**Background**
Violinists who play amplified want an instrument that feels like their own violin, makes little sound by itself and does not howl on a loud stage. A small workshop plans a full-size, four-string electric violin, tuned G3, D4, A4, E5 and bowed under the jaw. Some of these players also drive a synthesizer, which needs each string as a separate signal.

**Goals**
- Familiar to the hands: sounding length 328 ± 1 mm; outer strings 16 to 17 mm apart at the nut and 33 to 35 mm at the bridge; fingerboard 270 mm long, crowned to 42 mm radius; a body shoulder on the treble side to guide the left hand.
- Coarse and fine tuning on every string, the fine tuning drawing in at least 1 mm of string.
- String height at the fingerboard's end adjustable by 1 mm up and down, each side separately, without tools.
- A mixed signal of at least 100 mV into 10 kΩ, with one volume control.
- 100 hours on one 9 V battery (6LR61), changed without tools; the battery is off when the jack is unplugged.

**Constraints**
- 300 a year; works cost at most €450 each; tooling at most €5,000 in all.
- At most 650 × 230 × 80 mm, to fit a violin case, and 650 g with battery.
- Ball-ended steel strings, pulling up to 68 N each, all the time.
- Jaw load 40 N anywhere on the chin rest, which must come off without marking the body.
- A 6.35 mm jack for the amplifier and an 8-pin DIN socket for the synthesizer, whose lead brings its own supply. Plugs up to 19 mm in diameter must leave room for a clip-on shoulder rest.
- Indoor and stage use, 30 to 70 % relative humidity, with sweat and rosin.

The designer's answer:

**What the strings and the jaw ask**

1. Four strings at 68 N pull 272 N, day and night. They rise about 14° from the tail to the bridge and fall 3° to the nut, so they press the bridge down with 272 × (0.24 + 0.05) ≈ 79 N. I size for 95 N. The jaw adds 40 N on the chin rest.

**A body light enough to hold under the jaw**

2. The body is a hollow spruce frame with flat plates. A solid maple body of this outline, about 350 cm² by 32 mm, would weigh 1,120 cm³ × 0.7 g/cm³ ≈ 780 g, more than the whole allowance. Even hollow, a maple frame would take about 240 g, against 150 g in spruce. The ribs are 5 mm thick. Wood stays solid where the neck, bridge, tailpiece, chin rest, sockets and battery box need it. The battery box's blocks reach only half the height, enough for its screws.

3. Top and back are 3 mm plywood, poplar under a maple face. The hatch is poplar plywood too, 2.5 mm thick and painted black. Carved plates would cost hours each and add nothing, since the sound comes from the strings' sensors. The top lies in a rebate. The back stands 2.5 mm out from the ribs, an edge for the shoulder rest's feet.

4. The waist is 41 mm wide and hollow, with 4 mm walls and floor. The strings run about 35 mm above the section's middle: 272 × 35 / 2,300 mm³, plus 0.7 MPa direct, is about 5 MPa, low for spruce, which bears about 35 MPa along the grain.

5. The bridge stands 33.5 mm above the top, which leaves 46.5 mm of the 80 mm height. The body takes 35 mm and the hatch 2.5 mm. The battery, 17.5 mm thick, will not go into the 15 mm deep waist, so it lies in the lower bout beside the circuit.

**Anchoring 272 N close to the bridge**

6. A hanging tailpiece tied to the tail end would send the pull through the whole lower bout, where the openings are. Instead a short aluminium arch, 56 mm wide and 20 mm long, stands 38.5 mm before the bridge on two tenons, each 7 × 18 × 16.5 mm. The string balls sit about 26 mm above the tenons' mid-depth: 272 × 0.97 × 26 ≈ 6.9 N·m. Shared by two tenons, that presses the end grain with about 12 MPa, or 18 MPa if the 13.5 mm of spruce under the plywood bear alone, against roughly 35 MPa for spruce, or 20 MPa under a load that never lets up. M3 screws draw aluminium anchor plates against the tenon ends, metal on metal, so shrinking wood does not slacken the screws.

7. The neck's heel is glued into a mortise, 49 mm long, 32 mm wide and at least 17 mm deep in the body. The strings load its floor with about 272 × 36 mm ≈ 9.8 N·m. The glued floor alone would feel 6 × 9,800 / (32 × 49²) ≈ 0.8 MPa across the grain, where spruce tears at about 2 MPa, and the two cheeks share the load.

**Tuning twice**

8. Coarse tuning uses rosewood pegs with a 1:30 taper. Geared machines would add roughly 100 g a set. A peg holds 68 N × 3.8 mm ≈ 0.26 N·m by friction.

9. Fine tuning sits on the arch. An M2.5 screw pushes a lever 21 mm from its pivot, and the string ball sits 9.2 mm above the pivot. Ten degrees of swing draws in about 1.7 mm of string over eight turns. The screw feels only about 33 N and its thread locks itself.

**Hearing each string alone**

10. Piezo elements under the strings would also pick up knocks and neighbouring strings through the wood. The strings are steel, so I use a bought twin-coil magnetic sensor for each, 7 × 7 × 4 mm and 1.2 mm below the string. The two coils add the string's signal and cancel hum.

11. The sensors sit in a walnut bridge, 52 × 11 mm, behind an earthed brass cover. Each string rests on a brass saddle, because steel would cut into walnut.

12. Two threaded feet carry the bridge, 45 mm apart. Turning one by hand moves it 0.5 mm a turn, 1.5 mm up and 2.3 mm down. At the top of the travel about 4.2 mm of thread still holds.

13. Each string has its own amplifier stage and trimmer, reached through a hole in the hatch. Conductive paint in the hollow screens the circuit. The jack's ring contact, which a mono plug's sleeve earths, switches the battery.

**Plugs, battery and chin rest round the edge**

14. The sockets sit on a plate on the floor of a recess, up to 12 mm deep, in the bass rib. A 19 mm plug clears the back's lip by 6 mm. The battery box has a latching lid.

15. The chin rest is clamped over the edge, since screws would mark the body. Two hooks, turnbuckle barrels and a bracket squeeze the body between cork pads over solid wood. With 40 N at the rest's far edge, 35 mm beyond the riser, and the lower pad 18 mm behind the riser's edge, the clamp needs 40 × 35 / 18 ≈ 78 N, or 39 N a leg.

**Making 300 a year without moulds**

- Frame, neck, top, back, hatch, fingerboard, nut, bridge and chin rest: CNC router. Inside corners keep the cutter's radius.
- Tailpiece and tuner bases: milled, with holes drilled in jigs.
- Pegs, tuner posts, nuts and screws, bridge feet, barrels, studs and knob: turned from bar.
- Levers, bracket, plates, bridge cover, saddles and cork pads: laser cut, each of one thickness; the levers are slit afterwards.
- Circuit board: etched, placed and reflowed.
- Hooks: drawn stainless rod, threaded and bent once.
- Bought: sensors, sockets, potentiometer, battery box, inserts, pins, screws and strings.

**Order of assembly**

1. Glue top and back to the frame.
2. Glue fingerboard and nut to the neck, and the neck into its mortise. Lacquer.
3. Build the tuners onto the arch; set it in the rails and fix the anchor plates from inside.
4. Fit the potentiometer through the battery opening, then sockets, circuit board and battery box.
5. Fit inserts, saddles, sensors, cover and feet to the bridge, and stand it on the top.
6. Fit pegs and strings; set height and tuning.
7. Put in the battery, close the hatch, balance the four channels through its holes and fit the knob.
8. Slide on the chin rest and tighten its barrels with a pin key.

**Check against the brief**

- Sounding length: met, about 328.5 mm of 328 ± 1 mm.
- String spread: met, 16.3 mm of 16 to 17 and 34 mm of 33 to 35. Fingerboard: met, 270 mm and 42 mm radius. Treble shoulder: met, 31 mm further out than the bass side.
- Size: met, 584 × 207 × 71 mm with chin rest and pegs, and 72.5 mm high with the bridge fully raised, of 650 × 230 × 80 mm.
- Mass: not shown yet; the estimate is about 620 g with battery, of 650 g. The solid blocks and the metal tuners are the price of stiff anchorage: with a maple frame, the battery box's blocks at full height, heavier plywood and an ABS hatch it would be about 750 g. Spruce saves 336 cm³ × 0.25 = 84 g, the lower blocks 10 × 0.7 = 7 g, poplar in top and back 138 × 0.2 ≈ 28 g and the plywood hatch 24 × 0.57 ≈ 14 g, together 133 g. The 30 g in hand rest on an estimate, so lacquer and leads must be summed too and the first one must be weighed.
- Fine tuning: met, about 1.7 mm of at least 1 mm. Coarse tuning: provided; the pegs' grip in dry and damp air is to be tested.
- String height: met, 1 mm up and down, each side separately. Both feet turned alike give 1.2 mm up and 1.9 mm down. With only 1.5 mm of travel downward, one foot alone would lower its side by 0.9 mm, and by 0.6 mm with the other fully up, so the feet have 2.3 mm. With one side 1 mm up, the other goes down (33 × 2.3 − 12 × 1.1) / 45 × 0.82 ≈ 1.1 mm, its outer string lying 33 and 12 mm from the edges that bear. The bridge then tilts 4.3° and the feet stand on their edges, which lifts it by 6.5 × 0.076 ≈ 0.5 mm and is to be tested. Their spigots lean by 0.13 mm and spread by 0.13 mm, so the holes in the top are 0.3 mm wider than the spigots. The E string starts at only about 2.5 mm; with both feet fully down it clears the fingerboard's end by about 0.6 mm.
- String pull: by these sums spruce bears it, with least in hand at the tenons, 12 to 18 of about 20 MPa. Creep of the neck joint, waist and rails is to be tested.
- Jaw load: open. The 39 N a leg bend the bracket to 39 × 6.5 / 2.25 ≈ 113 MPa, of about 205, and the studs' threads to 39 × 6.5 / 1.34 ≈ 190 MPa. Tightened to 70 N a leg, which a key easily passes, the clamp bracket is close to yield, so it must be made thicker; until then the key must be used lightly. Whether soldering softens the drawn studs is to be tested; if so, they must be thicker too.
- Chin rest off without marks: cork pads only; to be tested.
- Signal: to be tested; the estimate is 200 mV. One volume control: met.
- Battery life: to be tested. An estimated 2.6 mA from about 500 mAh gives some 190 hours.
- Battery change without tools, and off when unplugged: met, by the latching lid and the jack's ring contact.
- Sockets: met, jack and 8-pin DIN, 25 mm apart for 19 mm plugs. Shoulder rest: 6 mm of room, to be tested with common rests.
- Humidity: to be tested. Plywood and solid spruce move differently, and at the waist the top has only a 1 mm ledge besides its edge to glue to.
- Sweat and rosin: not shown; the blackened steel levers and tuner bases can rust and need plating.
- Own sound and howling: to be tested on a loud stage, since the top is thin over a hollow.
- Cost and tooling: not costed; prices and hours must be summed against €450 and €5,000 before release. Flat plywood plates, friction pegs, bought electrics and the absence of moulds serve them.

design.py (build123d, millimetres) builds the pieces and their assembly, and ends with product, the parts list, where each made piece names the folder of its shop programs. Its other words: bodies: what moves as one, the first standing still; joins: how the copies of a body hold; joints: a tree, each at 0 in the pose drawn; holds_by: the pair that keeps a setting, or hand, or load; lifts_off: kept on by its weight, or free to be pulled out; lifted: off the floor for this move; stops: copies that meet at the end of a range; couples: gears, screws, belts and cables; followers: pushed along until they touch; cables: drawn only; order: each copy with the way it comes from, and how far; show: about six seconds of the product at work; comes_out: pulls right out; yearly: how many are made in a year; spec: the ratings, loads, sizes and flows of such a product. Part 1 of 2:

FILE: design.py
"""Four-string electric violin. It lies on its back: x to the treble side, y from the tail to the head, z up."""
from functools import cache
from math import asin, atan2, cos, degrees, hypot, radians, sin, sqrt, tan

from build123d import *


# Body
BACK_Z, PLY, BODY_H = 2.5, 3, 35
FRAME_Z, TOP_Z = BACK_Z + PLY, BACK_Z + BODY_H
LEDGE_Z = TOP_Z - PLY
BOUT_ARCS = [(400, 3.5), (85, 54), (74, 40)]  # radius, angle; from the tail
WAIST, WAIST_ARC, SHOULDER_ARC = (20.5, 240), (230, 21), (350, 5)
CORNER, HORN, BODY_L = (90, 127.5), (51.5, 343.5), 357.5
RIM, EDGE_R, CORNER_R = 4.5, 2, 3
OVERHANG, LIP, RIB_R, RIM_Z = 1.5, 2.5, 1, TOP_Z - 3.5  # rim and back stand out from the ribs
BACK_END = 150
SCOOP_Y, SCOOP_DEPTH = (152, 338), 10
WALL, CAVITY_R, CAVITY_Y, PASSAGE_Y = 6.5, 4.5, (20, 132), 144
RAIL_X, RAIL_W, RAIL_Z, RAIL_GAP = 23.5, 15, 21, (35, 65)
CHAMBER_W, CHAMBER_Y, CHAMBER_Z = 30, (114, 302), 19.5
LEAD_SLOT, LEAD_SLOT_Y = (20, 6), 2.5  # passes the pickup's JST PHR-5 plug, 11.8 x 4.5
HATCH, HATCH_Y, OPENING = (70, 138), 76, (60, 110)
HATCH_SCREWS = [(side * x, HATCH_Y + y) for side in (-1, 1) for x, y in ((RAIL_X, -63.5), (RAIL_X + 4, 63.5))]  # it fits one way only
PILOT, PILOT_DEPTH = 1.7, 10

# Neck, from the nut's front edge on the glue face
STRING_L, NUT_Y, NUT_Z, NECK_ANGLE = 328, 482, 43, 1.5
BOARD_L, NUT_W, END_W, CROWN_R, BOARD_EDGE = 270, 24, 42, 42, 4.5
HOLLOW_R, HOLLOW_DEPTH, HOLLOW_L = 25, 4, 80
BOARD_SCOOP = 0.6  # lengthwise, room for the strings to swing
NUT_L, NUT_RISE, GROOVE, NUT_SPAN = 6, 1, 0.5, 16.3
GROOVE_FALL = 10  # toward the pegs, so that a string sounds from the nut's front edge
HEEL_Y, HEEL_R = (-173, -124), 3.5
HEEL_H = 27
HEAD_L, TIP_W, HEAD_R = 102, 20, 205
NECK_BACK = [(HEEL_Y[1], HEEL_H), (-118, 22), (-111, 17), (-100, 14.2), (-80, 13.2), (-50, 12.6), (-26, 12.4), (-14, 14.5), (-7, 20.5),
             (1, 25), (22, 28.7), (46, 32.5), (66, 37), (84, 40.7), (96, 38), (HEAD_L, 31)]  # y, depth
PEGBOX_Y, PEGBOX_W, PEGBOX_Z, PEGBOX_ANGLE = (3.5, 20, 94), (18, 14, 11), -19.5, 10  # its mouth flares for the outer strings
PEGS = [(-1, 22, -14.5), (-1, 61.5, -21), (1, 76.5, -24), (1, 40.5, -16)]  # side, y, z for G, D, A, E
PEG_D, PEG_TAPER, PEG_END, PEG_GRIP = 6.3, 1 / 30, 11, 0.04  # the violin maker's 1:30 taper
SHANK_L, COLLAR_D, PEG_WAIST, PEG_L, PEG_HEAD, PEG_THICK, STRING_HOLE = 36, 8.6, 7.2, 56, 20, 4.6, 1.2

# Bridge
SADDLE, SADDLE_H, SADDLE_WALL, NOTCH = 1.5, 4, 1, 0.8
BRIDGE_W, BRIDGE_T, BRIDGE_Z, BRIDGE_H, COVER_T = 52, 11, TOP_Z + 9.5, 24, 0.5
SADDLE_Y = SADDLE_WALL - BRIDGE_T / 2
BRIDGE_Y = NUT_Y - STRING_L - SADDLE - SADDLE_Y
TEETH_R, TEETH_X, TOOTH_EDGE = 52, -9, 2
BRIDGE_SPAN, STRING_H, STRING_X, SLOT_W, SLOT_RELIEF = 34, 19.8, -2, 3.6, 0.5
SENSOR, SENSOR_T, SENSOR_R, SENSOR_GAP = 7, 4, 1.6, 1.2  # opposed coils flank the string: its sideways swing adds, hum cancels
WIRING, WIRING_Z, CABLE_D = (34, 8, 3), 8, 2.8
FOOT_X, FOOT_D, FOOT_H, STEM_D = 22.5, 13, 6, 7
SPIGOT_D, SPIGOT_L, STUD_D, STUD_PITCH, STUD_RELIEF = 3, 2.5, 3, 0.5, (2.3, 0.9)
INSERT_D, INSERT_L, INSERT_FLANGE, LIFT, SINK = 4.2, 6, (5.5, 0.5), 1.5, 2.3  # turning the feet raises the bridge by LIFT or lowers it by SINK
STEM_H, FOOT_TOP = BRIDGE_Z - TOP_Z - INSERT_FLANGE[1] - SINK, BRIDGE_Z - TOP_Z + INSERT_L - INSERT_FLANGE[1]

# Tailpiece and fine tuners; a tuner is measured from its post, on the outside of the arch
ARCH_Y, ARCH_L, ARCH_W, ARCH_H, ARCH_R, ARCH_T, ARCH_CROWN = 93, 20, 56, 15, 44, 2.5, 26
TENON_W, TENON_L, TENON_H, TENON_PITCH = 7, 18, TOP_Z - RAIL_Z, 11  # right through the rails, to bear on end grain
TENON_PLAY, TAP_DEPTH, ANCHOR = 0.1, 9, (12, 32, 2.5)
TENON_Y = ARCH_Y + ARCH_L - TENON_L / 2
TAIL_SCREWS = [(x, TENON_Y + y * TENON_PITCH / 2) for x in (-RAIL_X, RAIL_X) for y in (-1, 1)]
POST_Y, TUNER_FAN = 98, 12.6
POST_D, POST_PITCH, POST_PROUD, FLANGE_D, FLANGE_T = 4, 0.5, 2.2, 6, 0.8
RING_D, RING_T = 7, 1.8
BASE_W, BASE_T, BASE_REAR, LUG_R, PIN_D = 6, 2, 3.5, 2.5, 2.5
BASE_Z = -ARCH_T - 0.1  # the base's two edges bear on the vault
POST_L = BASE_T - BASE_Z + POST_PROUD
PIVOT = (21, BASE_Z - LUG_R)
LEVER_T, LEVER_R, LEVER_ARM, FORK_H, SLIT_W, SLIT_DEPTH = 3, 3, 22.2, 12.5, 1.5, 4
ARM_TOP = LUG_R - BASE_T - FLANGE_T
BALL_D, BALL_AT = 4, (-4.3, 9.2)
LEVER_SET, LEVER_SWING, CLEVIS_END = 3, 10, 4.3
SCREW_D, SCREW_PITCH, SCREW_L, THUMB_D, THUMB_T = 2.5, 0.45, 15.5, 8, 2
SHOULDER_D, RELIEF_D, RELIEF_L = 3.2, 1.9, 1.1  # the screw's shoulder seats on the post at full swing

# Chin rest and its clamp; the clamp is measured from the middle between its barrels
REST_Z, CORK = TOP_Z + 1, 1
REST_REAR = [(-90, 45), (-68, 20.5), (-38, 5.5), (-3, -0.5)]
REST_FRONT = [(-3, -0.5), (1, 16), (1, 31), (-6.5, 45.5), (-20.5, 56), (-40, 60.5), (-61, 58.5), (-78.5, 52.5), (-90, 45)]
REST_H, REST_SLOPE, REST_EDGE = 20.5, 4.5, 1.5
CUP_AT, CUP_SIZE, CUP_R, CUP_DEPTH = (3, 30.5), (50, 26), 65, 5
RISER_U, RISER_V, RISER_H = (-26, 31), 24.5, 8
BELLY_R, BELLY_FLAT = 180, 38
CLAMP_AT, CLAMP_ANGLE, CLAMP_SPAN = (-61.8, 11.1), -29.5, 37
ROD_D, ROD_PITCH, HOOK_Z, HOOK_R, HOOK_REACH, ROD_GAP = 3, 0.5, TOP_Z + 11, 3.5, 23, 6
BARREL_D, BARREL_L, BARREL_Z, KEY_HOLE = 4.6, 28, 21, 1.5
BRACKET_T, EAR_R, STUD_HEAD = 1.5, 3, 4.4
BRACKET_PAD, BRACKET_PAD_V, CHIN_BLOCK_V = (38, 6), 6.5, 13  # both pads bear close to the rods, over solid wood

# Electrics
KNOB_AT, KNOB_Z, KNOB_D, KNOB_H, DOT_R, DOT_D = (73, 84), TOP_Z + 1, 14, 15.5, 3.5, 1.5
SHAFT_D, SHAFT_L, BUSH_D, KNOB_RECESS, GRUB_Z = 6, 15, 7, (12, 3), 7.5  # 16 mm potentiometer, 6 mm shaft, M7 bush
TAB_X, TAB_HOLE = 7.8, (3.2, 1.5)  # the potentiometer's tab keeps it from turning
PCB, PCB_Y, PCB_T = (56, 54), 50, 1.6
PCB_HOLES = [(x, y) for x in (-RAIL_X, RAIL_X) for y in (-22.5, 22.5)]
PLUGS = {"coils": (4, 23, 0, 5), "battery": (-11, 23, 0, 2), "din": (24, 0, 90, 7), "jack": (6, -23, 0, 3), "volume": (-24, 0, 90, 4)}  # x, y, angle, pins
TRIMMERS, TRIMMER_HOLE = [(x, 13) for x in (15, 5, -5, -15)], 4
BATTERY = (26.5, 48.5, 17.5)  # IEC 6LR61
HOLDER_AT, HOLDER, HOLDER_FLANGE, HOLDER_PITCH = (69, 80), (32, 60, 22), (38, 82), 73  # its opening lies under the potentiometer
HOLDER_SCREWS = [(HOLDER_AT[0], HOLDER_AT[1] + side * HOLDER_PITCH / 2) for side in (-1, 1)]
LID_T, LID_HINGE, CELL_Y = 1.5, -26.5, -24
FLAT_X, SOCKET_Z, SOCKET_WALL, RECESS, WINDOW, RECESS_R = -89, 21, 12, (75, 22), (50, 18), 3.5  # plugs clear a shoulder rest's foot
PLATE, PLATE_Y, PLATE_T, PLATE_PITCH = (74, 21), 81, 2.5, 63
DIN_U, DIN_D, DIN_PITCH, JACK_U, JACK_D = 11, 15, 22.2, -14, 9.5  # DIN 45326 socket; 6.35 jack with a 3/8 inch bush

LOW = (Align.CENTER, Align.CENTER, Align.MIN)
HIGH = (Align.CENTER, Align.CENTER, Align.MAX)
NECK = Pos(0, NUT_Y, NUT_Z) * Rot(-NECK_ANGLE, 0, 0)
PEGBOX = Pos(0, 0, PEGBOX_Z) * Rot(-PEGBOX_ANGLE, 0, 0)
BRIDGE = Pos(0, BRIDGE_Y, BRIDGE_Z)
CLAMP = Pos(*CLAMP_AT) * Rot(0, 0, CLAMP_ANGLE)
REST_TOP = CLAMP * Pos(0, 0, REST_H) * Rot(-REST_SLOPE, 0, 0)
CIRCUIT = Pos(0, PCB_Y, RAIL_Z) * Rot(0, 180, 0)
SOCKETS = Location(Plane((FLAT_X, PLATE_Y, SOCKET_Z), x_dir=(0, -1, 0), z_dir=(-1, 0, 0)))
POT = Pos(*KNOB_AT, LEDGE_Z)
STEPS = (-1.5, -0.5, 0.5, 1.5)  # the four strings, in string spacings from the middle
TUNERS = [Pos(0, POST_Y, TOP_Z + ARCH_H - ARCH_R) * Rot(0, k * TUNER_FAN, 0) * Pos(0, 0, ARCH_R) for k in STEPS]
LEVERS = [t * Pos(0, *PIVOT) * Rot(LEVER_SET, 0, 0) for t in TUNERS]
PEG_SEATS = [Pos(-side * PEG_END, y, z) * Rot(0, side * 90, 0) for side, y, z in PEGS]
PEG_TURNS = (62, 62, 55, 55)
CLAMP_LEGS = [CLAMP * Pos(side * CLAMP_SPAN / 2, 0) for side in (-1, 1)]


def drop(radius, x):
    """How far a circle has fallen at x from its crown."""
    return radius - sqrt(radius**2 - x**2)


def neck_width(y):
    return NUT_W - y * (END_W - NUT_W) / BOARD_L if y < 0 else NUT_W - y * (NUT_W - TIP_W) / HEAD_L


def between(x0, x1, y0, y1, mode=Mode.ADD):
    with Locations(((x0 + x1) / 2, (y0 + y1) / 2)):
        Rectangle(abs(x1 - x0), abs(y1 - y0), mode=mode)


def corners(sketch, convex=True):
    """The corners of a sketch in the making that point outward, or inward."""
    def fill(v):
        return sum(any(f.is_inside(Vector(v) + Vector(0.2, 0).rotate(Axis.Z, a)) for f in sketch.faces()) for a in range(5, 360, 15))
    return [v for v in sketch.vertices() if (fill(v) < 11 if convex else fill(v) > 13)]


@cache
def body_plan(inset=0):
    """The body's outline with sharp corners, drawn in by inset."""
    with BuildSketch() as plan:
        with BuildLine():
            with BuildLine() as side:
                at, way = (0, 0), (1, 0)
                for radius, angle in BOUT_ARCS:
                    arc = JernArc(at, way, radius, angle)
                    at, way = arc @ 1, arc % 1
                TangentArc(at, CORNER, tangent=way)
                arc = JernArc(WAIST, (0, -1), *WAIST_ARC)
                TangentArc(arc @ 1, CORNER, tangent=arc % 1)
            mirror(side.line, Plane.YZ)
            arc = JernArc(WAIST, (0, 1), SHOULDER_ARC[0], -SHOULDER_ARC[1])
            TangentArc(arc @ 1, HORN, tangent=arc % 1)
            radius = TangentArc((0, BODY_L), HORN, tangent=(1, 0), mode=Mode.PRIVATE).edge().radius
            bass_end = (-WAIST[0], BODY_L - drop(radius, WAIST[0]))
            ThreePointArc(HORN, (0, BODY_L), bass_end)
            Line(bass_end, (-WAIST[0], WAIST[1]))
        make_face()
        if inset:
            offset(amount=-inset, kind=Kind.INTERSECTION)
    return plan.sketch


def rounded_plan(inset, radius):
    with BuildSketch() as plan:
        add(body_plan(inset))
        fillet(corners(plan), radius)
    return plan.sketch


def cavity_plan(rails):
    """The hollow of the lower bout, below the rails or between them; blocks stay for sockets, chin rest and screws."""
    with BuildSketch() as plan:
        add(body_plan(WALL))
        between(-110, 110, 0, CAVITY_Y[1], Mode.INTERSECT)
        between(RAIL_W / 2 - RAIL_X, RAIL_X - RAIL_W / 2, CAVITY_Y[0], PASSAGE_Y)
        between(-110, FLAT_X + SOCKET_WALL, 0, CAVITY_Y[1], Mode.SUBTRACT)
        with Locations(CLAMP):
            Rectangle(2 * CLAMP_SPAN, 2 * (RISER_V if rails else CHIN_BLOCK_V), mode=Mode.SUBTRACT)
        for side, end in ((-1, 0), (1, CAVITY_Y[1])):
            if not rails:  # the battery box's screws need only the lower half
                between(HOLDER_AT[0] - RAIL_W / 2, 110, HOLDER_AT[1] + side * (HOLDER[1] / 2 + 0.25), end, Mode.SUBTRACT)
            for y in ((0, RAIL_GAP[0]), (RAIL_GAP[1], CAVITY_Y[1])) if rails else ((0, CAVITY_Y[0]),):
                between(side * (RAIL_X - RAIL_W / 2), side * (RAIL_X + RAIL_W / 2), *y, Mode.SUBTRACT)
        fillet(corners(plan), CAVITY_R)
    return plan.sketch


def socket_plan(size):
    with BuildSketch(Plane(SOCKETS)) as plan:
        RectangleRounded(*size, RECESS_R)
    return plan.sketch


def chamber_plan():
    with BuildSketch() as plan:
        with Locations((0, sum(CHAMBER_Y) / 2)):
            SlotOverall(CHAMBER_Y[1] - CHAMBER_Y[0], CHAMBER_W, rotation=90)
    return plan.sketch


def tenon_plan(play=0):
    with BuildSketch() as plan:
        with Locations((-RAIL_X, TENON_Y), (RAIL_X, TENON_Y)):
            SlotOverall(TENON_L + play, TENON_W + play, rotation=90)
    return plan.sketch


def heel_plan(end, play=0):
    with BuildSketch() as plan:
        half = (neck_width(HEEL_Y[1]) + play) / 2
        between(-half, half, HEEL_Y[0], end)
        fillet(plan.vertices().group_by(Axis.Y)[0], HEEL_R)
    return plan.sketch


def scoop_side():
    with BuildSketch(Plane.YZ) as side:
        with BuildLine():
            ends = [(y, FRAME_Z) for y in SCOOP_Y]
            ThreePointArc(ends[0], (sum(SCOOP_Y) / 2, FRAME_Z + SCOOP_DEPTH), ends[1])
            Line(*ends)
        make_face()
    return side.sketch


def make_frame():
    with BuildPart() as frame:
        extrude(Pos(0, 0, RIM_Z) * rounded_plan(0, CORNER_R), TOP_Z - RIM_Z, dir=(0, 0, 1))
        fillet(frame.edges().group_by(Axis.Z)[-1], EDGE_R)
        extrude(Pos(0, 0, FRAME_Z) * rounded_plan(OVERHANG, RIB_R), RIM_Z - FRAME_Z, dir=(0, 0, 1))
        extrude(scoop_side(), 60, both=True, mode=Mode.SUBTRACT)
        for plan, low, high in [(rounded_plan(RIM, EDGE_R), LEDGE_Z, TOP_Z), (cavity_plan(False), FRAME_Z, RAIL_Z), (cavity_plan(True), RAIL_Z, TOP_Z),
                                (chamber_plan(), CHAMBER_Z, TOP_Z), (tenon_plan(TENON_PLAY), RAIL_Z, TOP_Z)]:
            extrude(Pos(0, 0, low) * plan, high - low, dir=(0, 0, 1), mode=Mode.SUBTRACT)
        extrude(NECK * Pos(0, 0, -HEEL_H) * heel_plan(HEEL_Y[1] + 10, 0.1), HEEL_H, mode=Mode.SUBTRACT)
        extrude(socket_plan(RECESS), 2 * SOCKET_WALL, mode=Mode.SUBTRACT)
        extrude(socket_plan(WINDOW), -SOCKET_WALL, mode=Mode.SUBTRACT)
        with Locations(*[(x, y, FRAME_Z) for x, y in HATCH_SCREWS + HOLDER_SCREWS], *[(x, PCB_Y + y, RAIL_Z) for x, y in PCB_HOLES]):
            Cylinder(PILOT / 2, PILOT_DEPTH, align=LOW, mode=Mode.SUBTRACT)
        with Locations(SOCKETS), GridLocations(PLATE_PITCH, 0, 2, 1):
            Cylinder(PILOT / 2, PILOT_DEPTH, align=HIGH, mode=Mode.SUBTRACT)
    return frame.part


def make_top():
    with BuildPart() as top:
        with BuildSketch() as plan:
            add(rounded_plan(RIM + 0.1, EDGE_R))
            heel_end = (NECK * Pos(0, HEEL_Y[0], -HEEL_H / 2)).position.Y - 0.1
            between(-30, neck_width(HEEL_Y[1]) / 2 + 0.1, heel_end, BODY_L, Mode.SUBTRACT)
            fillet(corners(plan, convex=False), HEEL_R)
            add(tenon_plan(TENON_PLAY), mode=Mode.SUBTRACT)
            with Locations((0, BRIDGE_Y + LEAD_SLOT_Y)):
                SlotOverall(*LEAD_SLOT, mode=Mode.SUBTRACT)
            with Locations((-FOOT_X, BRIDGE_Y), (FOOT_X, BRIDGE_Y)):
                Circle((SPIGOT_D + 0.3) / 2, mode=Mode.SUBTRACT)  # the spigots lean when the bridge is tilted
            with Locations(KNOB_AT):
                Circle((BUSH_D + 0.2) / 2, mode=Mode.SUBTRACT)
        extrude(amount=PLY)
        with Locations((KNOB_AT[0] + TAB_X, KNOB_AT[1])):
            Cylinder(TAB_HOLE[0] / 2, TAB_HOLE[1], align=LOW, mode=Mode.SUBTRACT)
    return top.part


def make_back():
    with BuildPart() as back:
        with BuildSketch() as plan:
            add(body_plan(OVERHANG - LIP))
            between(-110, 110, -10, BACK_END, Mode.INTERSECT)
            fillet(corners(plan), CORNER_R)
        extrude(amount=PLY)
        fillet(back.edges().group_by(Axis.Z)[0], EDGE_R)
        with BuildSketch():
            with Locations((0, HATCH_Y)):
                RectangleRounded(*OPENING, CAVITY_R)
            with Locations(HOLDER_AT):
                RectangleRounded(HOLDER[0] + 0.5, HOLDER[1] + 0.5, CAVITY_R)
            with Locations(*HATCH_SCREWS, *HOLDER_SCREWS):
                Circle(2.7 / 2)
        extrude(amount=PLY, mode=Mode.SUBTRACT)
    return back.part


def make_hatch():
    with BuildPart() as hatch:
        with BuildSketch():
            RectangleRounded(*HATCH, 8)
            with Locations(*[(-x, PCB_Y + y - HATCH_Y) for x, y in TRIMMERS]):  # a screwdriver reaches each string's gain
                Circle(TRIMMER_HOLE / 2, mode=Mode.SUBTRACT)
        extrude(amount=BACK_Z)
        with Locations(*[Pos(x, y - HATCH_Y) * Rot(180, 0, 0) for x, y in HATCH_SCREWS]):
            CounterSinkHole(2.7 / 2, 5.2 / 2, counter_sink_angle=90)
    return hatch.part


def neck_section(y, depth):
    """Across the neck at y: square at the heel, half an ellipse along the grip, round-cornered in the head."""
    def ease(start, end):
        t = min(max((y - start) / (end - start), 0), 1)
        return t * t * (3 - 2 * t)
    half, grip = neck_width(y) / 2, ease(HEEL_Y[1], HEEL_Y[1] + 16) - ease(-16, 6)
    least = 0.5 + 2.5 * ease(-16, 6)
    wide, high = least + grip * (half - 0.5 - least), least + grip * (min(depth, 15) - 0.8 - least)
    with BuildLine(Plane.XZ.offset(-y)) as section:
        Polyline((-half, high - depth), (-half, 0), (half, 0), (half, high - depth))
        Bezier((half, high - depth), (half, 0.45 * high - depth), (half - 0.45 * wide, -depth), (half - wide, -depth))
        Line((half - wide, -depth), (wide - half, -depth))
        Bezier((wide - half, -depth), (0.45 * wide - half, -depth), (-half, 0.45 * high - depth), (-half, high - depth))
    return Face(Wire(section.edges()))


def pegbox_plan():
    with BuildSketch() as plan:
        Polygon(*[(side * w / 2, y) for side in (1, -1) for y, w in list(zip(PEGBOX_Y, PEGBOX_W))[::side]], align=None)
        fillet(corners(plan), HEEL_R)
    return plan.sketch


def peg_radius(along):
    return (PEG_D + along * PEG_TAPER) / 2


def neck_blank():
    with BuildPart() as neck:
        back = Edge.make_spline([Vector(*p) for p in NECK_BACK])
        loft([neck_section(p.X, p.Y) for p in back.positions([k / 40 for k in range(41)])])
        extrude(heel_plan(HEEL_Y[1]), -HEEL_H)
        with BuildSketch(Plane.YZ):
            with BuildLine():
                fall = JernArc((NUT_L, 0.1), (1, 0), HEAD_R, -30)
                Polyline(fall @ 1, ((fall @ 1).X, 5), (NUT_L, 5), fall @ 0)
            make_face()
        extrude(amount=NUT_W, both=True, mode=Mode.SUBTRACT)
    return neck.part


def make_neck():
    with BuildPart() as neck:
        add(neck_blank())
        extrude(PEGBOX * pegbox_plan(), 40, mode=Mode.SUBTRACT)
        with Locations(*[seat * Pos(0, 0, -2) for seat in PEG_SEATS]):
            Cone(peg_radius(-2) - PEG_GRIP / 2, peg_radius(26) - PEG_GRIP / 2, 28, align=LOW, mode=Mode.SUBTRACT)
    return neck.part


def crown(width, edge):
    """Section of fingerboard and nut."""
    with BuildSketch() as section:
        with BuildLine():
            Polyline((-width / 2, edge), (-width / 2, 0), (width / 2, 0), (width / 2, edge))
            RadiusArc((-width / 2, edge), (width / 2, edge), CROWN_R)
        make_face()
    return section.sketch

def make_fingerboard():
    with BuildPart() as board:
        loft([Plane.XZ.offset(y) * crown(neck_width(-y), BOARD_EDGE - scoop) for y, scoop in ((0, 0), (BOARD_L / 2, BOARD_SCOOP), (BOARD_L, 0))])
        with Locations(Pos(0, -BOARD_L, HOLLOW_DEPTH) * Rot(-degrees(atan2(HOLLOW_DEPTH, HOLLOW_L)), 0, 0) * Pos(0, 0, -HOLLOW_R)):
            Cylinder(HOLLOW_R, 3 * HOLLOW_L, rotation=(90, 0, 0), mode=Mode.SUBTRACT)
    return board.part


def nut_groove(k):
    """x and z of a string's groove at the nut's front edge."""
    x = k * NUT_SPAN / 3
    return x, BOARD_EDGE + NUT_RISE + drop(CROWN_R, NUT_W / 2) - drop(CROWN_R, x) - GROOVE


def nut_blank():
    with BuildPart() as nut:
        extrude(Plane.XZ * crown(NUT_W, BOARD_EDGE + NUT_RISE), NUT_L, dir=(0, 1, 0))
        fillet(nut.edges().filter_by(GeomType.CIRCLE).sort_by(Axis.Y)[-1], NUT_L / 2)
    return nut.part

def make_nut():
    with BuildPart() as nut:
        add(nut_blank())
        with BuildSketch(Plane.XZ):
            with Locations(*[nut_groove(k) for k in STEPS]):
                Polygon((0, 0), (2, 2), (-2, 2), align=None)
        extrude(amount=NUT_L + 1, dir=(0, 1, -tan(radians(GROOVE_FALL))), mode=Mode.SUBTRACT)
    return nut.part


def turned(points):
    """A turned piece from its half section, as (radius, z)."""
    with BuildPart() as piece:
        with BuildSketch(Plane.XZ):
            Polygon(*points, align=None)
        revolve(axis=Axis.Z)
    return piece.part


def ring(bore, outside, height):
    return turned([(bore / 2, 0), (outside / 2, 0), (outside / 2, height), (bore / 2, height)])


def peg_profile():
    with BuildSketch(Plane.XZ) as half:
        with BuildLine():
            collar, head = SHANK_L + 1.2, SHANK_L + 4.5
            Polyline((0, PEG_L), (0, 0), (peg_radius(0), 0), (peg_radius(SHANK_L), SHANK_L), (COLLAR_D / 2, SHANK_L), (COLLAR_D / 2, collar))
            ThreePointArc((COLLAR_D / 2, collar), (PEG_WAIST / 2, (collar + head) / 2), (COLLAR_D / 2, head))
            flank = TangentArc((PEG_HEAD / 2, head + 7.5), (COLLAR_D / 2, head), tangent=(0, -1))
            shoulder = JernArc(flank @ 0, (0, 1), 7, 65)
            TangentArc(shoulder @ 1, (0, PEG_L), tangent=shoulder % 1)
        make_face()
    return half.sketch


def peg_cheek():
    """The hollow of one face of the peg's head, seen from its edge."""
    return Edge.make_three_point_arc((0, COLLAR_D / 2 + 0.5, SHANK_L + 4), (0, PEG_THICK / 2 + 0.6, SHANK_L + 13), (0, PEG_THICK / 2, PEG_L + 1))


def make_peg():
    with BuildPart() as peg:
        revolve(peg_profile(), Axis.Z)
        cheek = peg_cheek()
        out = Vector(0, PEG_HEAD, 0)
        scoop = extrude(Face(Wire([cheek, *Wire.make_polygon([cheek @ 1, cheek @ 1 + out, cheek @ 0 + out, cheek @ 0], close=False).edges()])), PEG_HEAD, both=True, mode=Mode.SUBTRACT)
        mirror(scoop, Plane.XZ, mode=Mode.SUBTRACT)
        with Locations((0, 0, PEG_END)):
            Cylinder(STRING_HOLE / 2, 2 * PEG_D, rotation=(90, 0, 0), mode=Mode.SUBTRACT)
    return peg.part


def saddle(k):
    """Where a string lies, on the bridge's face; its slot leans outward."""
    x = k * BRIDGE_SPAN / 3
    return Pos(x, STRING_H - drop(CROWN_R, x - STRING_X)) * Rot(0, 0, -degrees(atan2(x, 2 * CROWN_R)))


SADDLES = [saddle(k) for k in STEPS]
SENSORS = [place * Pos(0, -SENSOR_GAP - SENSOR / 2) for place in SADDLES]
BRIDGE_FACE = BRIDGE * Rot(90, 0, 0)


def bridge_slots(depth):
    with BuildSketch(Plane.XZ) as slots:
        with Locations(*[place * Pos(0, 7 - depth) for place in SADDLES]):
            SlotOverall(14, SLOT_W, rotation=90)
    return slots.sketch


def bridge_outline():
    with BuildSketch(Plane.XZ) as outline:
        between(-BRIDGE_W / 2, BRIDGE_W / 2, 0, BRIDGE_H + 1)
        with Locations((TEETH_X, BRIDGE_H - TEETH_R)):
            Circle(TEETH_R, mode=Mode.INTERSECT)
    return outline.sketch


def sensor_pockets():
    with BuildSketch(Plane.XZ) as pockets:
        with Locations(*SENSORS):
            RectangleRounded(SENSOR + 0.1, SENSOR + 0.1, SENSOR_R)
    return pockets.sketch


def wiring_recess():
    with BuildSketch(Plane.XZ) as recess:
        with Locations((0, WIRING_Z)):
            RectangleRounded(*WIRING[:2], SENSOR_R)
        SlotOverall(2 * WIRING_Z, SLOT_W, rotation=90)
    return recess.sketch


def make_bridge():
    with BuildPart() as bridge:
        extrude(bridge_outline(), BRIDGE_T / 2, both=True)
        fillet(bridge.edges().filter_by(GeomType.CIRCLE).sort_by(Axis.Y)[0], TOOTH_EDGE)
        for cut, depth in [(bridge_slots(SLOT_RELIEF), BRIDGE_T), (bridge_slots(SADDLE_H), BRIDGE_T - SADDLE_WALL), (sensor_pockets(), SENSOR_T), (wiring_recess(), WIRING[2])]:
            extrude(Pos(0, BRIDGE_T / 2) * cut, depth, dir=(0, -1, 0), mode=Mode.SUBTRACT)
        with GridLocations(2 * FOOT_X, 0, 2, 1):
            Cylinder((INSERT_D + 0.1) / 2, INSERT_L + SINK, align=LOW, mode=Mode.SUBTRACT)
    return bridge.part


def make_bridge_cover():
    """The dark plate on the bridge's front: it shuts the pockets and screens the coils."""
    with BuildPart() as cover:
        extrude(Plane.XZ.to_local_coords(bridge_outline() - bridge_slots(SENSOR_GAP)), COVER_T, dir=(0, 0, 1))
    return cover.part


def make_saddle():
    with BuildPart() as piece:
        with BuildSketch():
            SlotOverall(2 * SADDLE_H, SLOT_W - 0.1, rotation=90)
            between(-SLOT_W, SLOT_W, NOTCH, SADDLE_H, Mode.SUBTRACT)
            Polygon((0, 0), (NOTCH, NOTCH), (-NOTCH, NOTCH), align=None, mode=Mode.SUBTRACT)
        extrude(amount=SADDLE)
    return piece.part


def foot_blank():
    with BuildPart() as foot:
        Cylinder(FOOT_D / 2, FOOT_H, align=LOW)
        fillet(foot.edges().sort_by(Axis.Z)[-1], 2)
        Cylinder(STEM_D / 2, STEM_H, align=LOW)
        Cylinder(STUD_D / 2, FOOT_TOP, align=LOW)
        Cylinder(SPIGOT_D / 2, SPIGOT_L, align=HIGH)
        ends = foot.edges().filter_by(GeomType.CIRCLE).sort_by(Axis.Z)
        chamfer([ends[0], ends[-1]], 0.3)
    return foot.part


def make_bridge_foot():
    with BuildPart() as foot:
        add(foot_blank())
        with Locations((0, 0, STEM_H)):
            add(ring(STUD_RELIEF[0], STEM_D, STUD_RELIEF[1]), mode=Mode.SUBTRACT)
    return foot.part


def vault(inset):
    """The face under the arch, seen from the tail."""
    with BuildSketch() as face:
        with BuildLine():
            top = JernArc((0, ARCH_H - inset), (1, 0), ARCH_R - inset, -ARCH_CROWN)
            leg = TangentArc(top @ 1, (ARCH_W / 2 - inset, 0), tangent=top % 1)
            Polyline(leg @ 1, (0, 0), top @ 0)
        make_face()
        mirror(about=Plane.YZ)
    return face.sketch


def arch_section():
    """The arch through its feet, before their tenons are rounded."""
    with BuildSketch() as inside:
        add(vault(ARCH_T))
        Rectangle(2 * RAIL_X - TENON_W, 2 * ARCH_H, mode=Mode.INTERSECT)
        fillet(inside.vertices().group_by(Axis.Y)[1], 3)
    with BuildSketch() as section:
        add(vault(0))
        add(inside.sketch, mode=Mode.SUBTRACT)
        for side in (-1, 1):
            between(side * (RAIL_X - TENON_W / 2), side * ARCH_W / 2, -TENON_H, 0)
    return section.sketch


def make_tailpiece():
    with BuildPart() as tailpiece:
        extrude(Plane.XZ.offset(-ARCH_Y) * (vault(0) - vault(ARCH_T)), ARCH_L, dir=(0, 1, 0))
        extrude(Plane.XZ.offset(TENON_L / 2 - TENON_Y) * arch_section(), TENON_L, dir=(0, 1, 0))
        with BuildSketch():
            between(-ARCH_W, ARCH_W, ARCH_Y, ARCH_Y + 2 * ARCH_L)
            add(tenon_plan(), mode=Mode.SUBTRACT)
        extrude(amount=-TENON_H, mode=Mode.SUBTRACT)
        with Locations(*[(x, y, -TENON_H) for x, y in TAIL_SCREWS]):
            Cylinder(3 / 2, TAP_DEPTH + 1, align=LOW, mode=Mode.SUBTRACT)
        with Locations(*[Pos(0, 0, -TOP_Z) * t for t in TUNERS]):
            Cylinder((POST_D + 0.1) / 2, 3 * ARCH_T, mode=Mode.SUBTRACT)
    return tailpiece.part


def make_anchor_plate():
    with BuildPart() as plate:
        with BuildSketch():
            RectangleRounded(*ANCHOR[:2], 2)
            with GridLocations(0, TENON_PITCH, 1, 2):
                Circle(3.4 / 2, mode=Mode.SUBTRACT)
        extrude(amount=ANCHOR[2])
    return plate.part


def base_side():
    with BuildSketch(Plane.YZ) as side:
        between(-BASE_REAR, PIVOT[0], BASE_Z - BASE_T, BASE_Z)
        between(PIVOT[0] - LUG_R, PIVOT[0] + LUG_R, PIVOT[1] - LUG_R, BASE_Z)
        fillet(side.vertices().group_by(Axis.X)[-1], 2)
        fillet(corners(side, convex=False), 2.1)
    return side.sketch


def make_tuner_base():
    with BuildPart() as base:
        extrude(base_side(), BASE_W / 2, both=True)
        with Locations((0, *PIVOT)):
            Cylinder((PIN_D - 0.02) / 2, BASE_W, rotation=(0, 90, 0), mode=Mode.SUBTRACT)
        with BuildSketch():
            Circle((POST_D + 0.1) / 2)
            between(-LEVER_T / 2 - 0.1, LEVER_T / 2 + 0.1, PIVOT[0] - CLEVIS_END, PIVOT[0] + 2 * LUG_R)
        extrude(amount=-10, mode=Mode.SUBTRACT)
    return base.part


def lever_side():
    """The lever about its pivot: the long arm points to the tail, the fork stands up."""
    with BuildSketch() as side:
        Polygon((-LEVER_ARM, ARM_TOP), (-LEVER_ARM, -LEVER_R), (LEVER_R, -LEVER_R), (LEVER_R, 2), (0.5, FORK_H), (-LEVER_R, FORK_H), (-LEVER_R, ARM_TOP), align=None)
        fillet(side.vertices().group_by(Axis.X)[-1], LEVER_R - 0.5)
        fillet(side.vertices().group_by(Axis.Y)[-1].sort_by(Axis.X)[-1], 2)
        fillet(corners(side, convex=False), 0.5)
        with Locations(BALL_AT):
            Circle(BALL_D / 2, mode=Mode.SUBTRACT)
    return side.sketch


def make_tuner_lever():
    with BuildPart() as lever:
        extrude(Plane.YZ * lever_side(), LEVER_T / 2, both=True)
        Cylinder((PIN_D + 0.03) / 2, LEVER_T, rotation=(0, 90, 0), mode=Mode.SUBTRACT)
        with Locations((0, 0, FORK_H - SLIT_DEPTH)):
            Box(SLIT_W, 4 * LEVER_R, SLIT_DEPTH, align=LOW, mode=Mode.SUBTRACT)
    return lever.part


def make_tuner_post():
    with BuildPart() as post:
        Cylinder(POST_D / 2, POST_L, align=LOW)
        chamfer(post.edges().sort_by(Axis.Z)[-1], 0.3)
        Cylinder(FLANGE_D / 2, FLANGE_T, align=HIGH)
        Hole(SCREW_D / 2)
    return post.part


def make_tuner_nut():
    with BuildPart() as nut:
        Cylinder(RING_D / 2, RING_T, align=LOW)
        chamfer(nut.edges().sort_by(Axis.Z)[-1], 0.4)
        Hole(POST_D / 2)
    return nut.part


def screw_tip(angle):
    """Height of a thumbscrew's tip while its lever stands at this angle."""
    a, r = radians(angle), SCREW_D / 2 - 0.25
    return PIVOT[1] + (ARM_TOP + r - (PIVOT[0] - 0.25) * sin(a)) / cos(a) - r


def lever_fall(k):
    """The angle at which a lever with no string on it lies on the top."""
    fan = radians(abs(k) * TUNER_FAN)
    room = (ARCH_H - ARCH_R - LEVER_T / 2 * sin(fan)) / cos(fan) + ARCH_R + PIVOT[1]
    return degrees(asin(room / hypot(LEVER_ARM, LEVER_R)) - atan2(LEVER_R, LEVER_ARM))


SHOULDER_Z = POST_PROUD - screw_tip(LEVER_SWING)


def screw_blank():
    with BuildPart() as screw:
        Cylinder(SCREW_D / 2, SHOULDER_Z, align=LOW)
        fillet(screw.edges().sort_by(Axis.Z)[0], SCREW_D / 2 - 0.25)
        with Locations((0, 0, SCREW_L)):
            Cylinder(SHOULDER_D / 2, SCREW_L - SHOULDER_Z, align=HIGH)
            Cylinder(THUMB_D / 2, THUMB_T, align=LOW)
        chamfer([e for e in screw.edges().filter_by(GeomType.CIRCLE) if e.radius > SCREW_D], 0.3)
    return screw.part


def make_tuner_screw():
    with BuildPart() as screw:
        add(screw_blank())
        with Locations((0, 0, SHOULDER_Z - RELIEF_L)):
            add(ring(RELIEF_D, SHOULDER_D, RELIEF_L), mode=Mode.SUBTRACT)
    return screw.part


def rest_plan():
    with BuildSketch() as plan:
        with BuildLine():
            Spline(*REST_REAR)
            Spline(*REST_FRONT)
        make_face()
        fillet(plan.vertices(), 2)
    return plan.sketch


def riser_plan():
    with BuildSketch() as plan:
        with Locations(CLAMP * Pos(sum(RISER_U) / 2, 0)):
            RectangleRounded(RISER_U[1] - RISER_U[0], 2 * RISER_V, 5)
    return plan.sketch


def make_chin_rest():
    with BuildPart() as rest:
        extrude(rest_plan(), 2 * REST_H, dir=(0, 0, 1))
        split(bisect_by=Plane(REST_TOP), keep=Keep.BOTTOM)
        fillet(rest.faces().sort_by(Axis.Z)[-1].edges(), REST_EDGE)
        with BuildPart(mode=Mode.SUBTRACT):  # the cup
            with BuildSketch(Plane(REST_TOP * Pos(*CUP_AT, CUP_R - CUP_DEPTH))) as half:
                Ellipse(CUP_R * CUP_SIZE[0] / CUP_SIZE[1], CUP_R)
                split(bisect_by=Plane.XZ)
            revolve(axis=Axis.X.located(REST_TOP * Pos(*CUP_AT, CUP_R - CUP_DEPTH)))
        with BuildPart(mode=Mode.SUBTRACT):  # the underside, round the riser
            with Locations(CLAMP):
                Box(200, 200, REST_H, align=LOW)
            with Locations(CLAMP * Pos(sum(RISER_U) / 2, RISER_V / 2, RISER_H + BELLY_R - drop(BELLY_R, BELLY_FLAT))):
                Sphere(BELLY_R, rotation=(90, 0, 0), mode=Mode.SUBTRACT)
            with Locations(CLAMP):
                Box(200, 200, RISER_H, align=LOW)
            extrude(riser_plan(), REST_H, mode=Mode.SUBTRACT)
        with Locations(*[leg * Pos(0, HOOK_REACH + 1, HOOK_Z - REST_Z) * Rot(90, 0, 0) for leg in CLAMP_LEGS]):
            Cylinder((ROD_D + 0.1) / 2, HOOK_REACH, align=LOW, mode=Mode.SUBTRACT)
    return rest.part


def make_clamp_hook():
    with BuildPart() as hook:
        with BuildLine():
            FilletPolyline((0, 0, BARREL_Z + ROD_GAP / 2), (0, 0, HOOK_Z), (0, HOOK_REACH, HOOK_Z), radius=HOOK_R)
        with BuildSketch(Plane.XY.offset(BARREL_Z + ROD_GAP / 2)):
            Circle(ROD_D / 2)
        sweep()
    return hook.part


def make_clamp_barrel():
    with BuildPart() as barrel:
        Cylinder(BARREL_D / 2, BARREL_L)
        chamfer(barrel.edges().filter_by(GeomType.CIRCLE), 0.4)
        Hole((ROD_D - ROD_PITCH) / 2)
        with Locations(Pos(0, 0, KEY_HOLE), Rot(180, 0, 0) * Pos(0, 0, KEY_HOLE)):  # M3, right hand above and left hand below
            Cylinder(ROD_D / 2, BARREL_L, align=LOW, mode=Mode.SUBTRACT)
        Cylinder(KEY_HOLE / 2, BARREL_D, rotation=(90, 0, 0), mode=Mode.SUBTRACT)
    return barrel.part


def make_clamp_stud():
    with BuildPart() as stud:
        Cylinder(ROD_D / 2, BARREL_Z - ROD_GAP / 2, align=LOW)
        chamfer(stud.edges().sort_by(Axis.Z)[-1], 0.3)
        Cone(STUD_HEAD / 2, ROD_D / 2, (STUD_HEAD - ROD_D) / 2, align=LOW)
    return stud.part


def make_clamp_bracket():
    with BuildPart() as bracket:
        with BuildSketch() as plan:
            with Locations((0, BRACKET_PAD_V)):
                RectangleRounded(CLAMP_SPAN + 2 * EAR_R, BRACKET_PAD[1] + 2, 2)
            with Locations(*[(side * CLAMP_SPAN / 2, BRACKET_PAD_V / 2) for side in (-1, 1)]):
                SlotCenterToCenter(BRACKET_PAD_V, 2 * EAR_R, rotation=90)
            fillet(corners(plan, convex=False), 2)
        extrude(amount=BRACKET_T)
        with Locations(Rot(180, 0, 0)), GridLocations(CLAMP_SPAN, 0, 2, 1):
            CounterSinkHole((ROD_D + 0.1) / 2, STUD_HEAD / 2, counter_sink_angle=90)
    return bracket.part


def make_pad():
    with BuildPart() as pad:
        with BuildSketch():
            RectangleRounded(*BRACKET_PAD, 2)
        extrude(amount=CORK)
    return pad.part


def make_rest_pad():  # under the whole riser
    with BuildPart() as pad:
        with BuildSketch():
            add(rest_plan())
            add(riser_plan(), mode=Mode.INTERSECT)
        extrude(amount=CORK, dir=(0, 0, 1))
    return pad.part


def make_knob():
    with BuildPart() as knob:
        Cylinder(KNOB_D / 2, KNOB_H, align=LOW)
        fillet(knob.edges().sort_by(Axis.Z)[-1], 1)
        Cylinder(KNOB_RECESS[0] / 2, KNOB_RECESS[1], align=LOW, mode=Mode.SUBTRACT)
        Cylinder((SHAFT_D + 0.1) / 2, SHAFT_L - PLY, align=LOW, mode=Mode.SUBTRACT)
        with Locations((0, 0, GRUB_Z)):  # M3 set screw
            Cylinder(3 / 2, KNOB_D, rotation=(-90, 0, 0), align=LOW, mode=Mode.SUBTRACT)
        with Locations((0, -DOT_R, KNOB_H)):  # the pointer is a drilled dimple
            Cylinder(DOT_D / 2, 0.5, align=HIGH, mode=Mode.SUBTRACT)
    return knob.part


def make_socket_plate():
    with BuildPart() as plate:
        with BuildSketch():
            RectangleRounded(*PLATE, RECESS_R)
            with GridLocations(PLATE_PITCH, 0, 2, 1):
                Circle(2.4 / 2, mode=Mode.SUBTRACT)
            with Locations((JACK_U, 0)):
                Circle((JACK_D + 0.2) / 2, mode=Mode.SUBTRACT)
            with Locations((DIN_U, 0)):
                Circle((DIN_D + 0.3) / 2, mode=Mode.SUBTRACT)
                with GridLocations(DIN_PITCH, 0, 2, 1):
                    Circle(2.5 / 2, mode=Mode.SUBTRACT)  # M2.5
        extrude(amount=PLATE_T)
    return plate.part


def make_preamp():
    with BuildPart() as board:
        with BuildSketch():
            Rectangle(*PCB)
            with Locations(*PCB_HOLES):
                Circle(2.7 / 2, mode=Mode.SUBTRACT)
        extrude(amount=PCB_T)
    return board.part


# Bought parts
def screw(d, length, head_d, head_h, point=0):
    tip = [(0.2, -length), (d / 2, point - length)] if point else [(d / 2, -length)]
    return turned([(0, -length), *tip, (d / 2, 0), (head_d / 2, 0), (head_d / 2, head_h * 0.7), (head_d * 0.4, head_h), (0, head_h)])


def hex_nut(bore, across, height):
    with BuildPart() as nut:
        with BuildSketch():
            RegularPolygon(across / 2, 6, major_radius=False, rotation=30)
            Circle(bore / 2, mode=Mode.SUBTRACT)
        extrude(amount=height)
    return nut.part


POT_LUGS = [(-11, y, -6) for y in (-5, 0, 5)]
JACK_LUGS = [(x, 0, -29) for x in (-5, 0, 5)]
DIN_LUGS = [(3.5 * cos(radians(a)), 3.5 * sin(radians(a)), -17) for a in range(-45, 226, 45)]


def make_potentiometer():
    with BuildPart() as pot:
        Cylinder(16.5 / 2, 8, align=HIGH)
        Cylinder(BUSH_D / 2, 6.5, align=LOW)
        Cylinder(SHAFT_D / 2 + 0.02, 6.5, align=LOW, mode=Mode.SUBTRACT)
        with Locations((TAB_X, 0, 0)):
            Box(0.9, 2.6, 2.4)
        with Locations(*POT_LUGS):
            Box(6, 1.5, 0.5, align=(Align.MIN, Align.CENTER, Align.CENTER))
    return pot.part


def make_pot_shaft():
    with BuildPart() as shaft:
        Cylinder(SHAFT_D / 2, SHAFT_L, align=LOW)
        with Locations((0, 1.5, 8)):
            Box(SHAFT_D, SHAFT_D, SHAFT_L, align=(Align.CENTER, Align.MIN, Align.MIN), mode=Mode.SUBTRACT)
    return shaft.part


def make_jack():
    with BuildPart() as jack:
        Box(16, 16, 26, align=HIGH)
        Cylinder(JACK_D / 2, 6, align=LOW)
        with Locations((0, 0, 6)):
            Cylinder(6.35 / 2, 31, align=HIGH, mode=Mode.SUBTRACT)  # the 6.35 plug is 30.5 long
        with Locations(*JACK_LUGS):
            Box(2, 0.5, 3, align=LOW)
    return jack.part

def make_din_socket():
    with BuildPart() as socket:
        with BuildSketch():
            SlotOverall(29, 19)
            with GridLocations(DIN_PITCH, 0, 2, 1):
                Circle(2.7 / 2, mode=Mode.SUBTRACT)
        extrude(amount=1)
        Cylinder(DIN_D / 2, 13, align=HIGH)
        with Locations((0, 0, DIN_LUGS[0][2]), *DIN_LUGS):
            Box(1, 1, 4, align=LOW)
        with BuildSketch(Plane.XY.offset(1)):
            Circle(13.8 / 2)
            Circle(11.6 / 2, mode=Mode.SUBTRACT)
            with Locations((0, 0), *[lug[:2] for lug in DIN_LUGS]):
                Circle(1.5 / 2)
        extrude(amount=-10, mode=Mode.SUBTRACT)
    return socket.part


def make_pickup_coil():
    with BuildPart() as coil:
        with BuildSketch():
            RectangleRounded(SENSOR, SENSOR, SENSOR_R)
        extrude(amount=SENSOR_T)
    return coil.part

def make_battery_holder():
    with BuildPart() as holder:
        for size, radius, height in ((HOLDER_FLANGE, 8, BACK_Z), (HOLDER[:2], CAVITY_R, HOLDER[2])):
            with BuildSketch():
                RectangleRounded(*size, radius)
            extrude(amount=height)
        with BuildSketch():
            RectangleRounded(HOLDER[0] - 2.5, HOLDER[1] - 3, 2.5)
        extrude(amount=HOLDER[2] - 1.5, mode=Mode.SUBTRACT)
        with Locations((0, -LID_HINGE)):  # for a thumbnail
            Cylinder(5, LID_T, align=LOW, mode=Mode.SUBTRACT)
        with Locations(Rot(180, 0, 0)), GridLocations(0, HOLDER_PITCH, 1, 2):
            CounterSinkHole(2.7 / 2, 5.2 / 2, counter_sink_angle=90)
    return holder.part


def make_battery_lid():
    """The box's latching lid; its cradle swings the cell out."""
    with BuildPart() as lid:
        with BuildSketch():
            with Locations((0, 0.75)):
                RectangleRounded(HOLDER[0] - 2.7, 1.5 - 2 * LID_HINGE, 2.5)
        extrude(amount=LID_T)
        with Locations((0, CELL_Y - 1, LID_T)):
            Box(BATTERY[0] + 2, BATTERY[1] / 2, BATTERY[2] + 1, align=(Align.CENTER, Align.MIN, Align.MIN))
        with Locations((0, CELL_Y, LID_T)):
            Box(*BATTERY, align=(Align.CENTER, Align.MIN, Align.MIN), mode=Mode.SUBTRACT)
    return lid.part


def make_battery():
    with BuildPart() as battery:
        Box(*BATTERY, align=LOW)
        fillet(battery.edges().filter_by(Axis.Y), 2)
    return battery.part


if __name__ == "__main__":
    peg, foot, string_saddle, sensor, anchor = make_peg(), make_bridge_foot(), make_saddle(), make_pickup_coil(), make_anchor_plate()
    base, lever, post, tuner_nut, thumbscrew = make_tuner_base(), make_tuner_lever(), make_tuner_post(), make_tuner_nut(), make_tuner_screw()
    hook, barrel, stud = make_clamp_hook(), make_clamp_barrel(), make_clamp_stud()
    pin = turned([(0, 0), (1, 0), (PIN_D / 2, 0.25), (PIN_D / 2, BASE_W - 0.25), (1, BASE_W), (0, BASE_W)])
    ball, insert = ring(1.6, BALL_D, LEVER_T), ring(STUD_D, INSERT_D, INSERT_L) + ring(STUD_D, *INSERT_FLANGE)
    wood_screw = turned([(0, -12), (0.1, -12), (1.25, -9), (1.25, -1.25), (2.5, 0), (0, 0)])
    grub = turned([(0, -5), (1.15, -5), (1.5, -4.65), (1.5, 0), (0, 0)])
    tapping, cap_screw, din_screw = screw(2.2, 9.5, 4.2, 1.8, 1.8), screw(3, 10, 5.5, 3), screw(2.5, 4, 5, 2.1)
    flip = Rot(180, 0, 0)
    assembly = Compound(children=[
        Location() * make_frame(),  # Frame-1
        Pos(0, 0, LEDGE_Z) * make_top(),  # Top-1
        Pos(0, 0, BACK_Z) * make_back(),  # Back-1
        Pos(0, HATCH_Y) * make_hatch(),  # Hatch-1
        *[Pos(x, y, 0.1) * flip * wood_screw for x, y in HATCH_SCREWS],  # Hatch screw
        NECK * make_neck(),  # Neck-1
        NECK * make_fingerboard(),  # Fingerboard-1
        NECK * make_nut(),  # Nut-1
        *[NECK * seat * Rot(0, 0, turn) * peg for seat, turn in zip(PEG_SEATS, PEG_TURNS)],  # Peg
        BRIDGE * make_bridge(),  # Bridge-1
        *[Pos(x, BRIDGE_Y, TOP_Z) * foot for x in (-FOOT_X, FOOT_X)],  # Bridge foot
        *[BRIDGE * Pos(x, 0, -INSERT_FLANGE[1]) * insert for x in (-FOOT_X, FOOT_X)],  # Bridge insert
        *[BRIDGE_FACE * place * Pos(0, 0, -SADDLE_Y - SADDLE) * string_saddle for place in SADDLES],  # Saddle
        *[BRIDGE_FACE * place * Pos(0, 0, -BRIDGE_T / 2) * sensor for place in SENSORS],  # Pickup coil
        BRIDGE_FACE * Pos(0, 0, -BRIDGE_T / 2 - COVER_T) * make_bridge_cover(),  # Bridge cover-1
        Pos(0, 0, TOP_Z) * make_tailpiece(),  # Tailpiece-1
        *[Pos(x, TENON_Y, RAIL_Z - ANCHOR[2]) * anchor for x in (-RAIL_X, RAIL_X)],  # Anchor plate
        *[Pos(x, y, RAIL_Z - ANCHOR[2]) * flip * cap_screw for x, y in TAIL_SCREWS],  # Tailpiece screw
        *[t * base for t in TUNERS],  # Tuner base
        *[t * Pos(0, 0, BASE_Z - BASE_T) * post for t in TUNERS],  # Tuner post
        *[t * tuner_nut for t in TUNERS],  # Tuner nut
        *[t * Pos(0, 0, screw_tip(LEVER_SET)) * thumbscrew for t in TUNERS],  # Tuner screw
        *[t * Pos(-BASE_W / 2, *PIVOT) * Rot(0, 90, 0) * pin for t in TUNERS],  # Tuner pin
        *[place * lever for place in LEVERS],  # Tuner lever
        *[place * Pos(-LEVER_T / 2, *BALL_AT) * Rot(0, 90, 0) * ball for place in LEVERS],  # String ball
        Pos(0, 0, REST_Z) * make_chin_rest(),  # Chin rest-1
        Pos(0, 0, TOP_Z) * make_rest_pad(),  # Rest pad-1
        CLAMP * Pos(0, BRACKET_PAD_V, BRACKET_T) * make_pad(),  # Pad-1
        *[leg * hook for leg in CLAMP_LEGS],  # Clamp hook
        *[leg * Pos(0, 0, BARREL_Z) * Rot(0, 0, 40) * barrel for leg in CLAMP_LEGS],  # Clamp barrel
        *[leg * stud for leg in CLAMP_LEGS],  # Clamp stud
        CLAMP * make_clamp_bracket(),  # Clamp bracket-1
        POT * make_potentiometer(),  # Potentiometer-1
        POT * Rot(0, 0, 20) * make_pot_shaft(),  # Potentiometer shaft-1
        Pos(*KNOB_AT, TOP_Z) * ring(BUSH_D + 0.2, 11, 0.5),  # Potentiometer washer-1
        Pos(*KNOB_AT, TOP_Z + 0.5) * hex_nut(BUSH_D, 10, 2),  # Potentiometer nut-1
        Pos(*KNOB_AT, KNOB_Z) * Rot(0, 0, 20) * make_knob(),  # Knob-1
        Pos(*KNOB_AT, KNOB_Z + GRUB_Z) * Rot(0, 0, 20) * Pos(0, 6.5) * Rot(-90, 0, 0) * grub,  # Knob screw-1
        CIRCUIT * make_preamp(),  # Preamp-1
        *[CIRCUIT * Pos(x, y, PCB_T) * tapping for x, y in PCB_HOLES],  # Preamp screw
        Pos(*HOLDER_AT) * make_battery_holder(),  # Battery holder-1
        Pos(*HOLDER_AT) * make_battery_lid(),  # Battery lid-1
        Pos(*HOLDER_AT) * Pos(0, CELL_Y + BATTERY[1] / 2, LID_T) * make_battery(),  # Battery-1
        *[Pos(x, y, 0.1) * flip * wood_screw for x, y in HOLDER_SCREWS],  # Holder screw
        SOCKETS * make_socket_plate(),  # Socket plate-1
        *[SOCKETS * Pos(side * PLATE_PITCH / 2, 0, PLATE_T) * tapping for side in (-1, 1)],  # Plate screw
        SOCKETS * Pos(JACK_U, 0) * make_jack(),  # Jack-1
        SOCKETS * Pos(JACK_U, 0, PLATE_T) * hex_nut(JACK_D, 12.7, 2.4),  # Jack nut-1
        SOCKETS * Pos(DIN_U, 0, PLATE_T) * make_din_socket(),  # DIN socket-1
        *[SOCKETS * Pos(DIN_U + side * DIN_PITCH / 2, 0, PLATE_T + 1) * din_screw for side in (-1, 1)],  # DIN screw
    ])


def at(place, *point):
    return tuple((place * Pos(*point)).position)


def way(place, *direction):
    return tuple(Vector(at(place, *direction)) - place.position)


def copies(name, count):
    return [f"{name}-{k + 1}" for k in range(count)]


def cable(d, finish, *stations):
    """A wire through (body, point) stations, straight from each to the next."""
    points = [Vector(p) for _, p in stations]
    legs = [(b - a).normalized() for a, b in zip(points, points[1:])]
    through = [[stations[0][0], tuple(points[0]), tuple(legs[0])]]
    for (body, _), p, before, after in zip(stations[1:], points[1:], legs, legs[1:]):
        through += [[body, tuple(p - before * d), tuple(before)], [body, tuple(p + after * d), tuple(after)]]
    return {"d": d, "finish": finish, "through": through + [[stations[-1][0], tuple(points[-1]), tuple(legs[-1])]]}


def string(i, d):
    k, (side, y, z) = STEPS[i], PEGS[i]
    nut_x, nut_z = nut_groove(k)
    wound = peg_radius(PEG_END) + d / 2 + 0.1
    coil_x, rear = 2 * k, 0.9 * NUT_L
    wire = cable(d, "steel", (f"lever {NOTES[i]}", at(LEVERS[i], 0, BALL_AT[0] + 1.2, BALL_AT[1] + 0.3)), ("bridge", at(BRIDGE_FACE * SADDLES[i], 0, 0.71 * d, -SADDLE_Y)),
                 *[("body", at(NECK, nut_x, v, nut_z + 0.71 * d - v * tan(radians(GROOVE_FALL)))) for v in (0, rear)],
                 ("body", at(NECK, coil_x, y + wound / 2, z + 0.87 * wound)))
    for n in range(1, 8):  # the windings on the peg
        a = radians(30 + 90 * n)
        wire["through"].append(["body", at(NECK, coil_x * (1 - n / 8), y + wound * sin(a), z + wound * cos(a)), way(NECK, 0, cos(a), -sin(a))])
    wire["through"].append([f"peg {NOTES[i]}", at(NECK, 0, y, z), way(NECK, 0, 0, -1)])
    return wire


def plug_pin(plug, number):
    x, y, angle, pins = PLUGS[plug]
    return Pos(x, y, PCB_T) * Rot(0, 0, angle) * Pos(2 * number - pins - 1, 0)


def lead(colour, plug, number, *points):
    pin = CIRCUIT * plug_pin(plug, number)
    return cable(0.9, f"{colour} plastic", *[("body", p) for p in (at(pin, 0, 0, 0), at(pin, 0, 0, 9), *points)])


NOTES = "GDAE"
LEAD_Z = RAIL_Z - PCB_T - 9
CABLE_Y = (BRIDGE_T - WIRING[2]) / 2
SPLICE, TAILS = at(BRIDGE, 0, CABLE_Y, WIRING_Z - 3), (-PLUGS["coils"][0], PCB_Y + PCB[1] / 2 + 10, LEAD_Z)
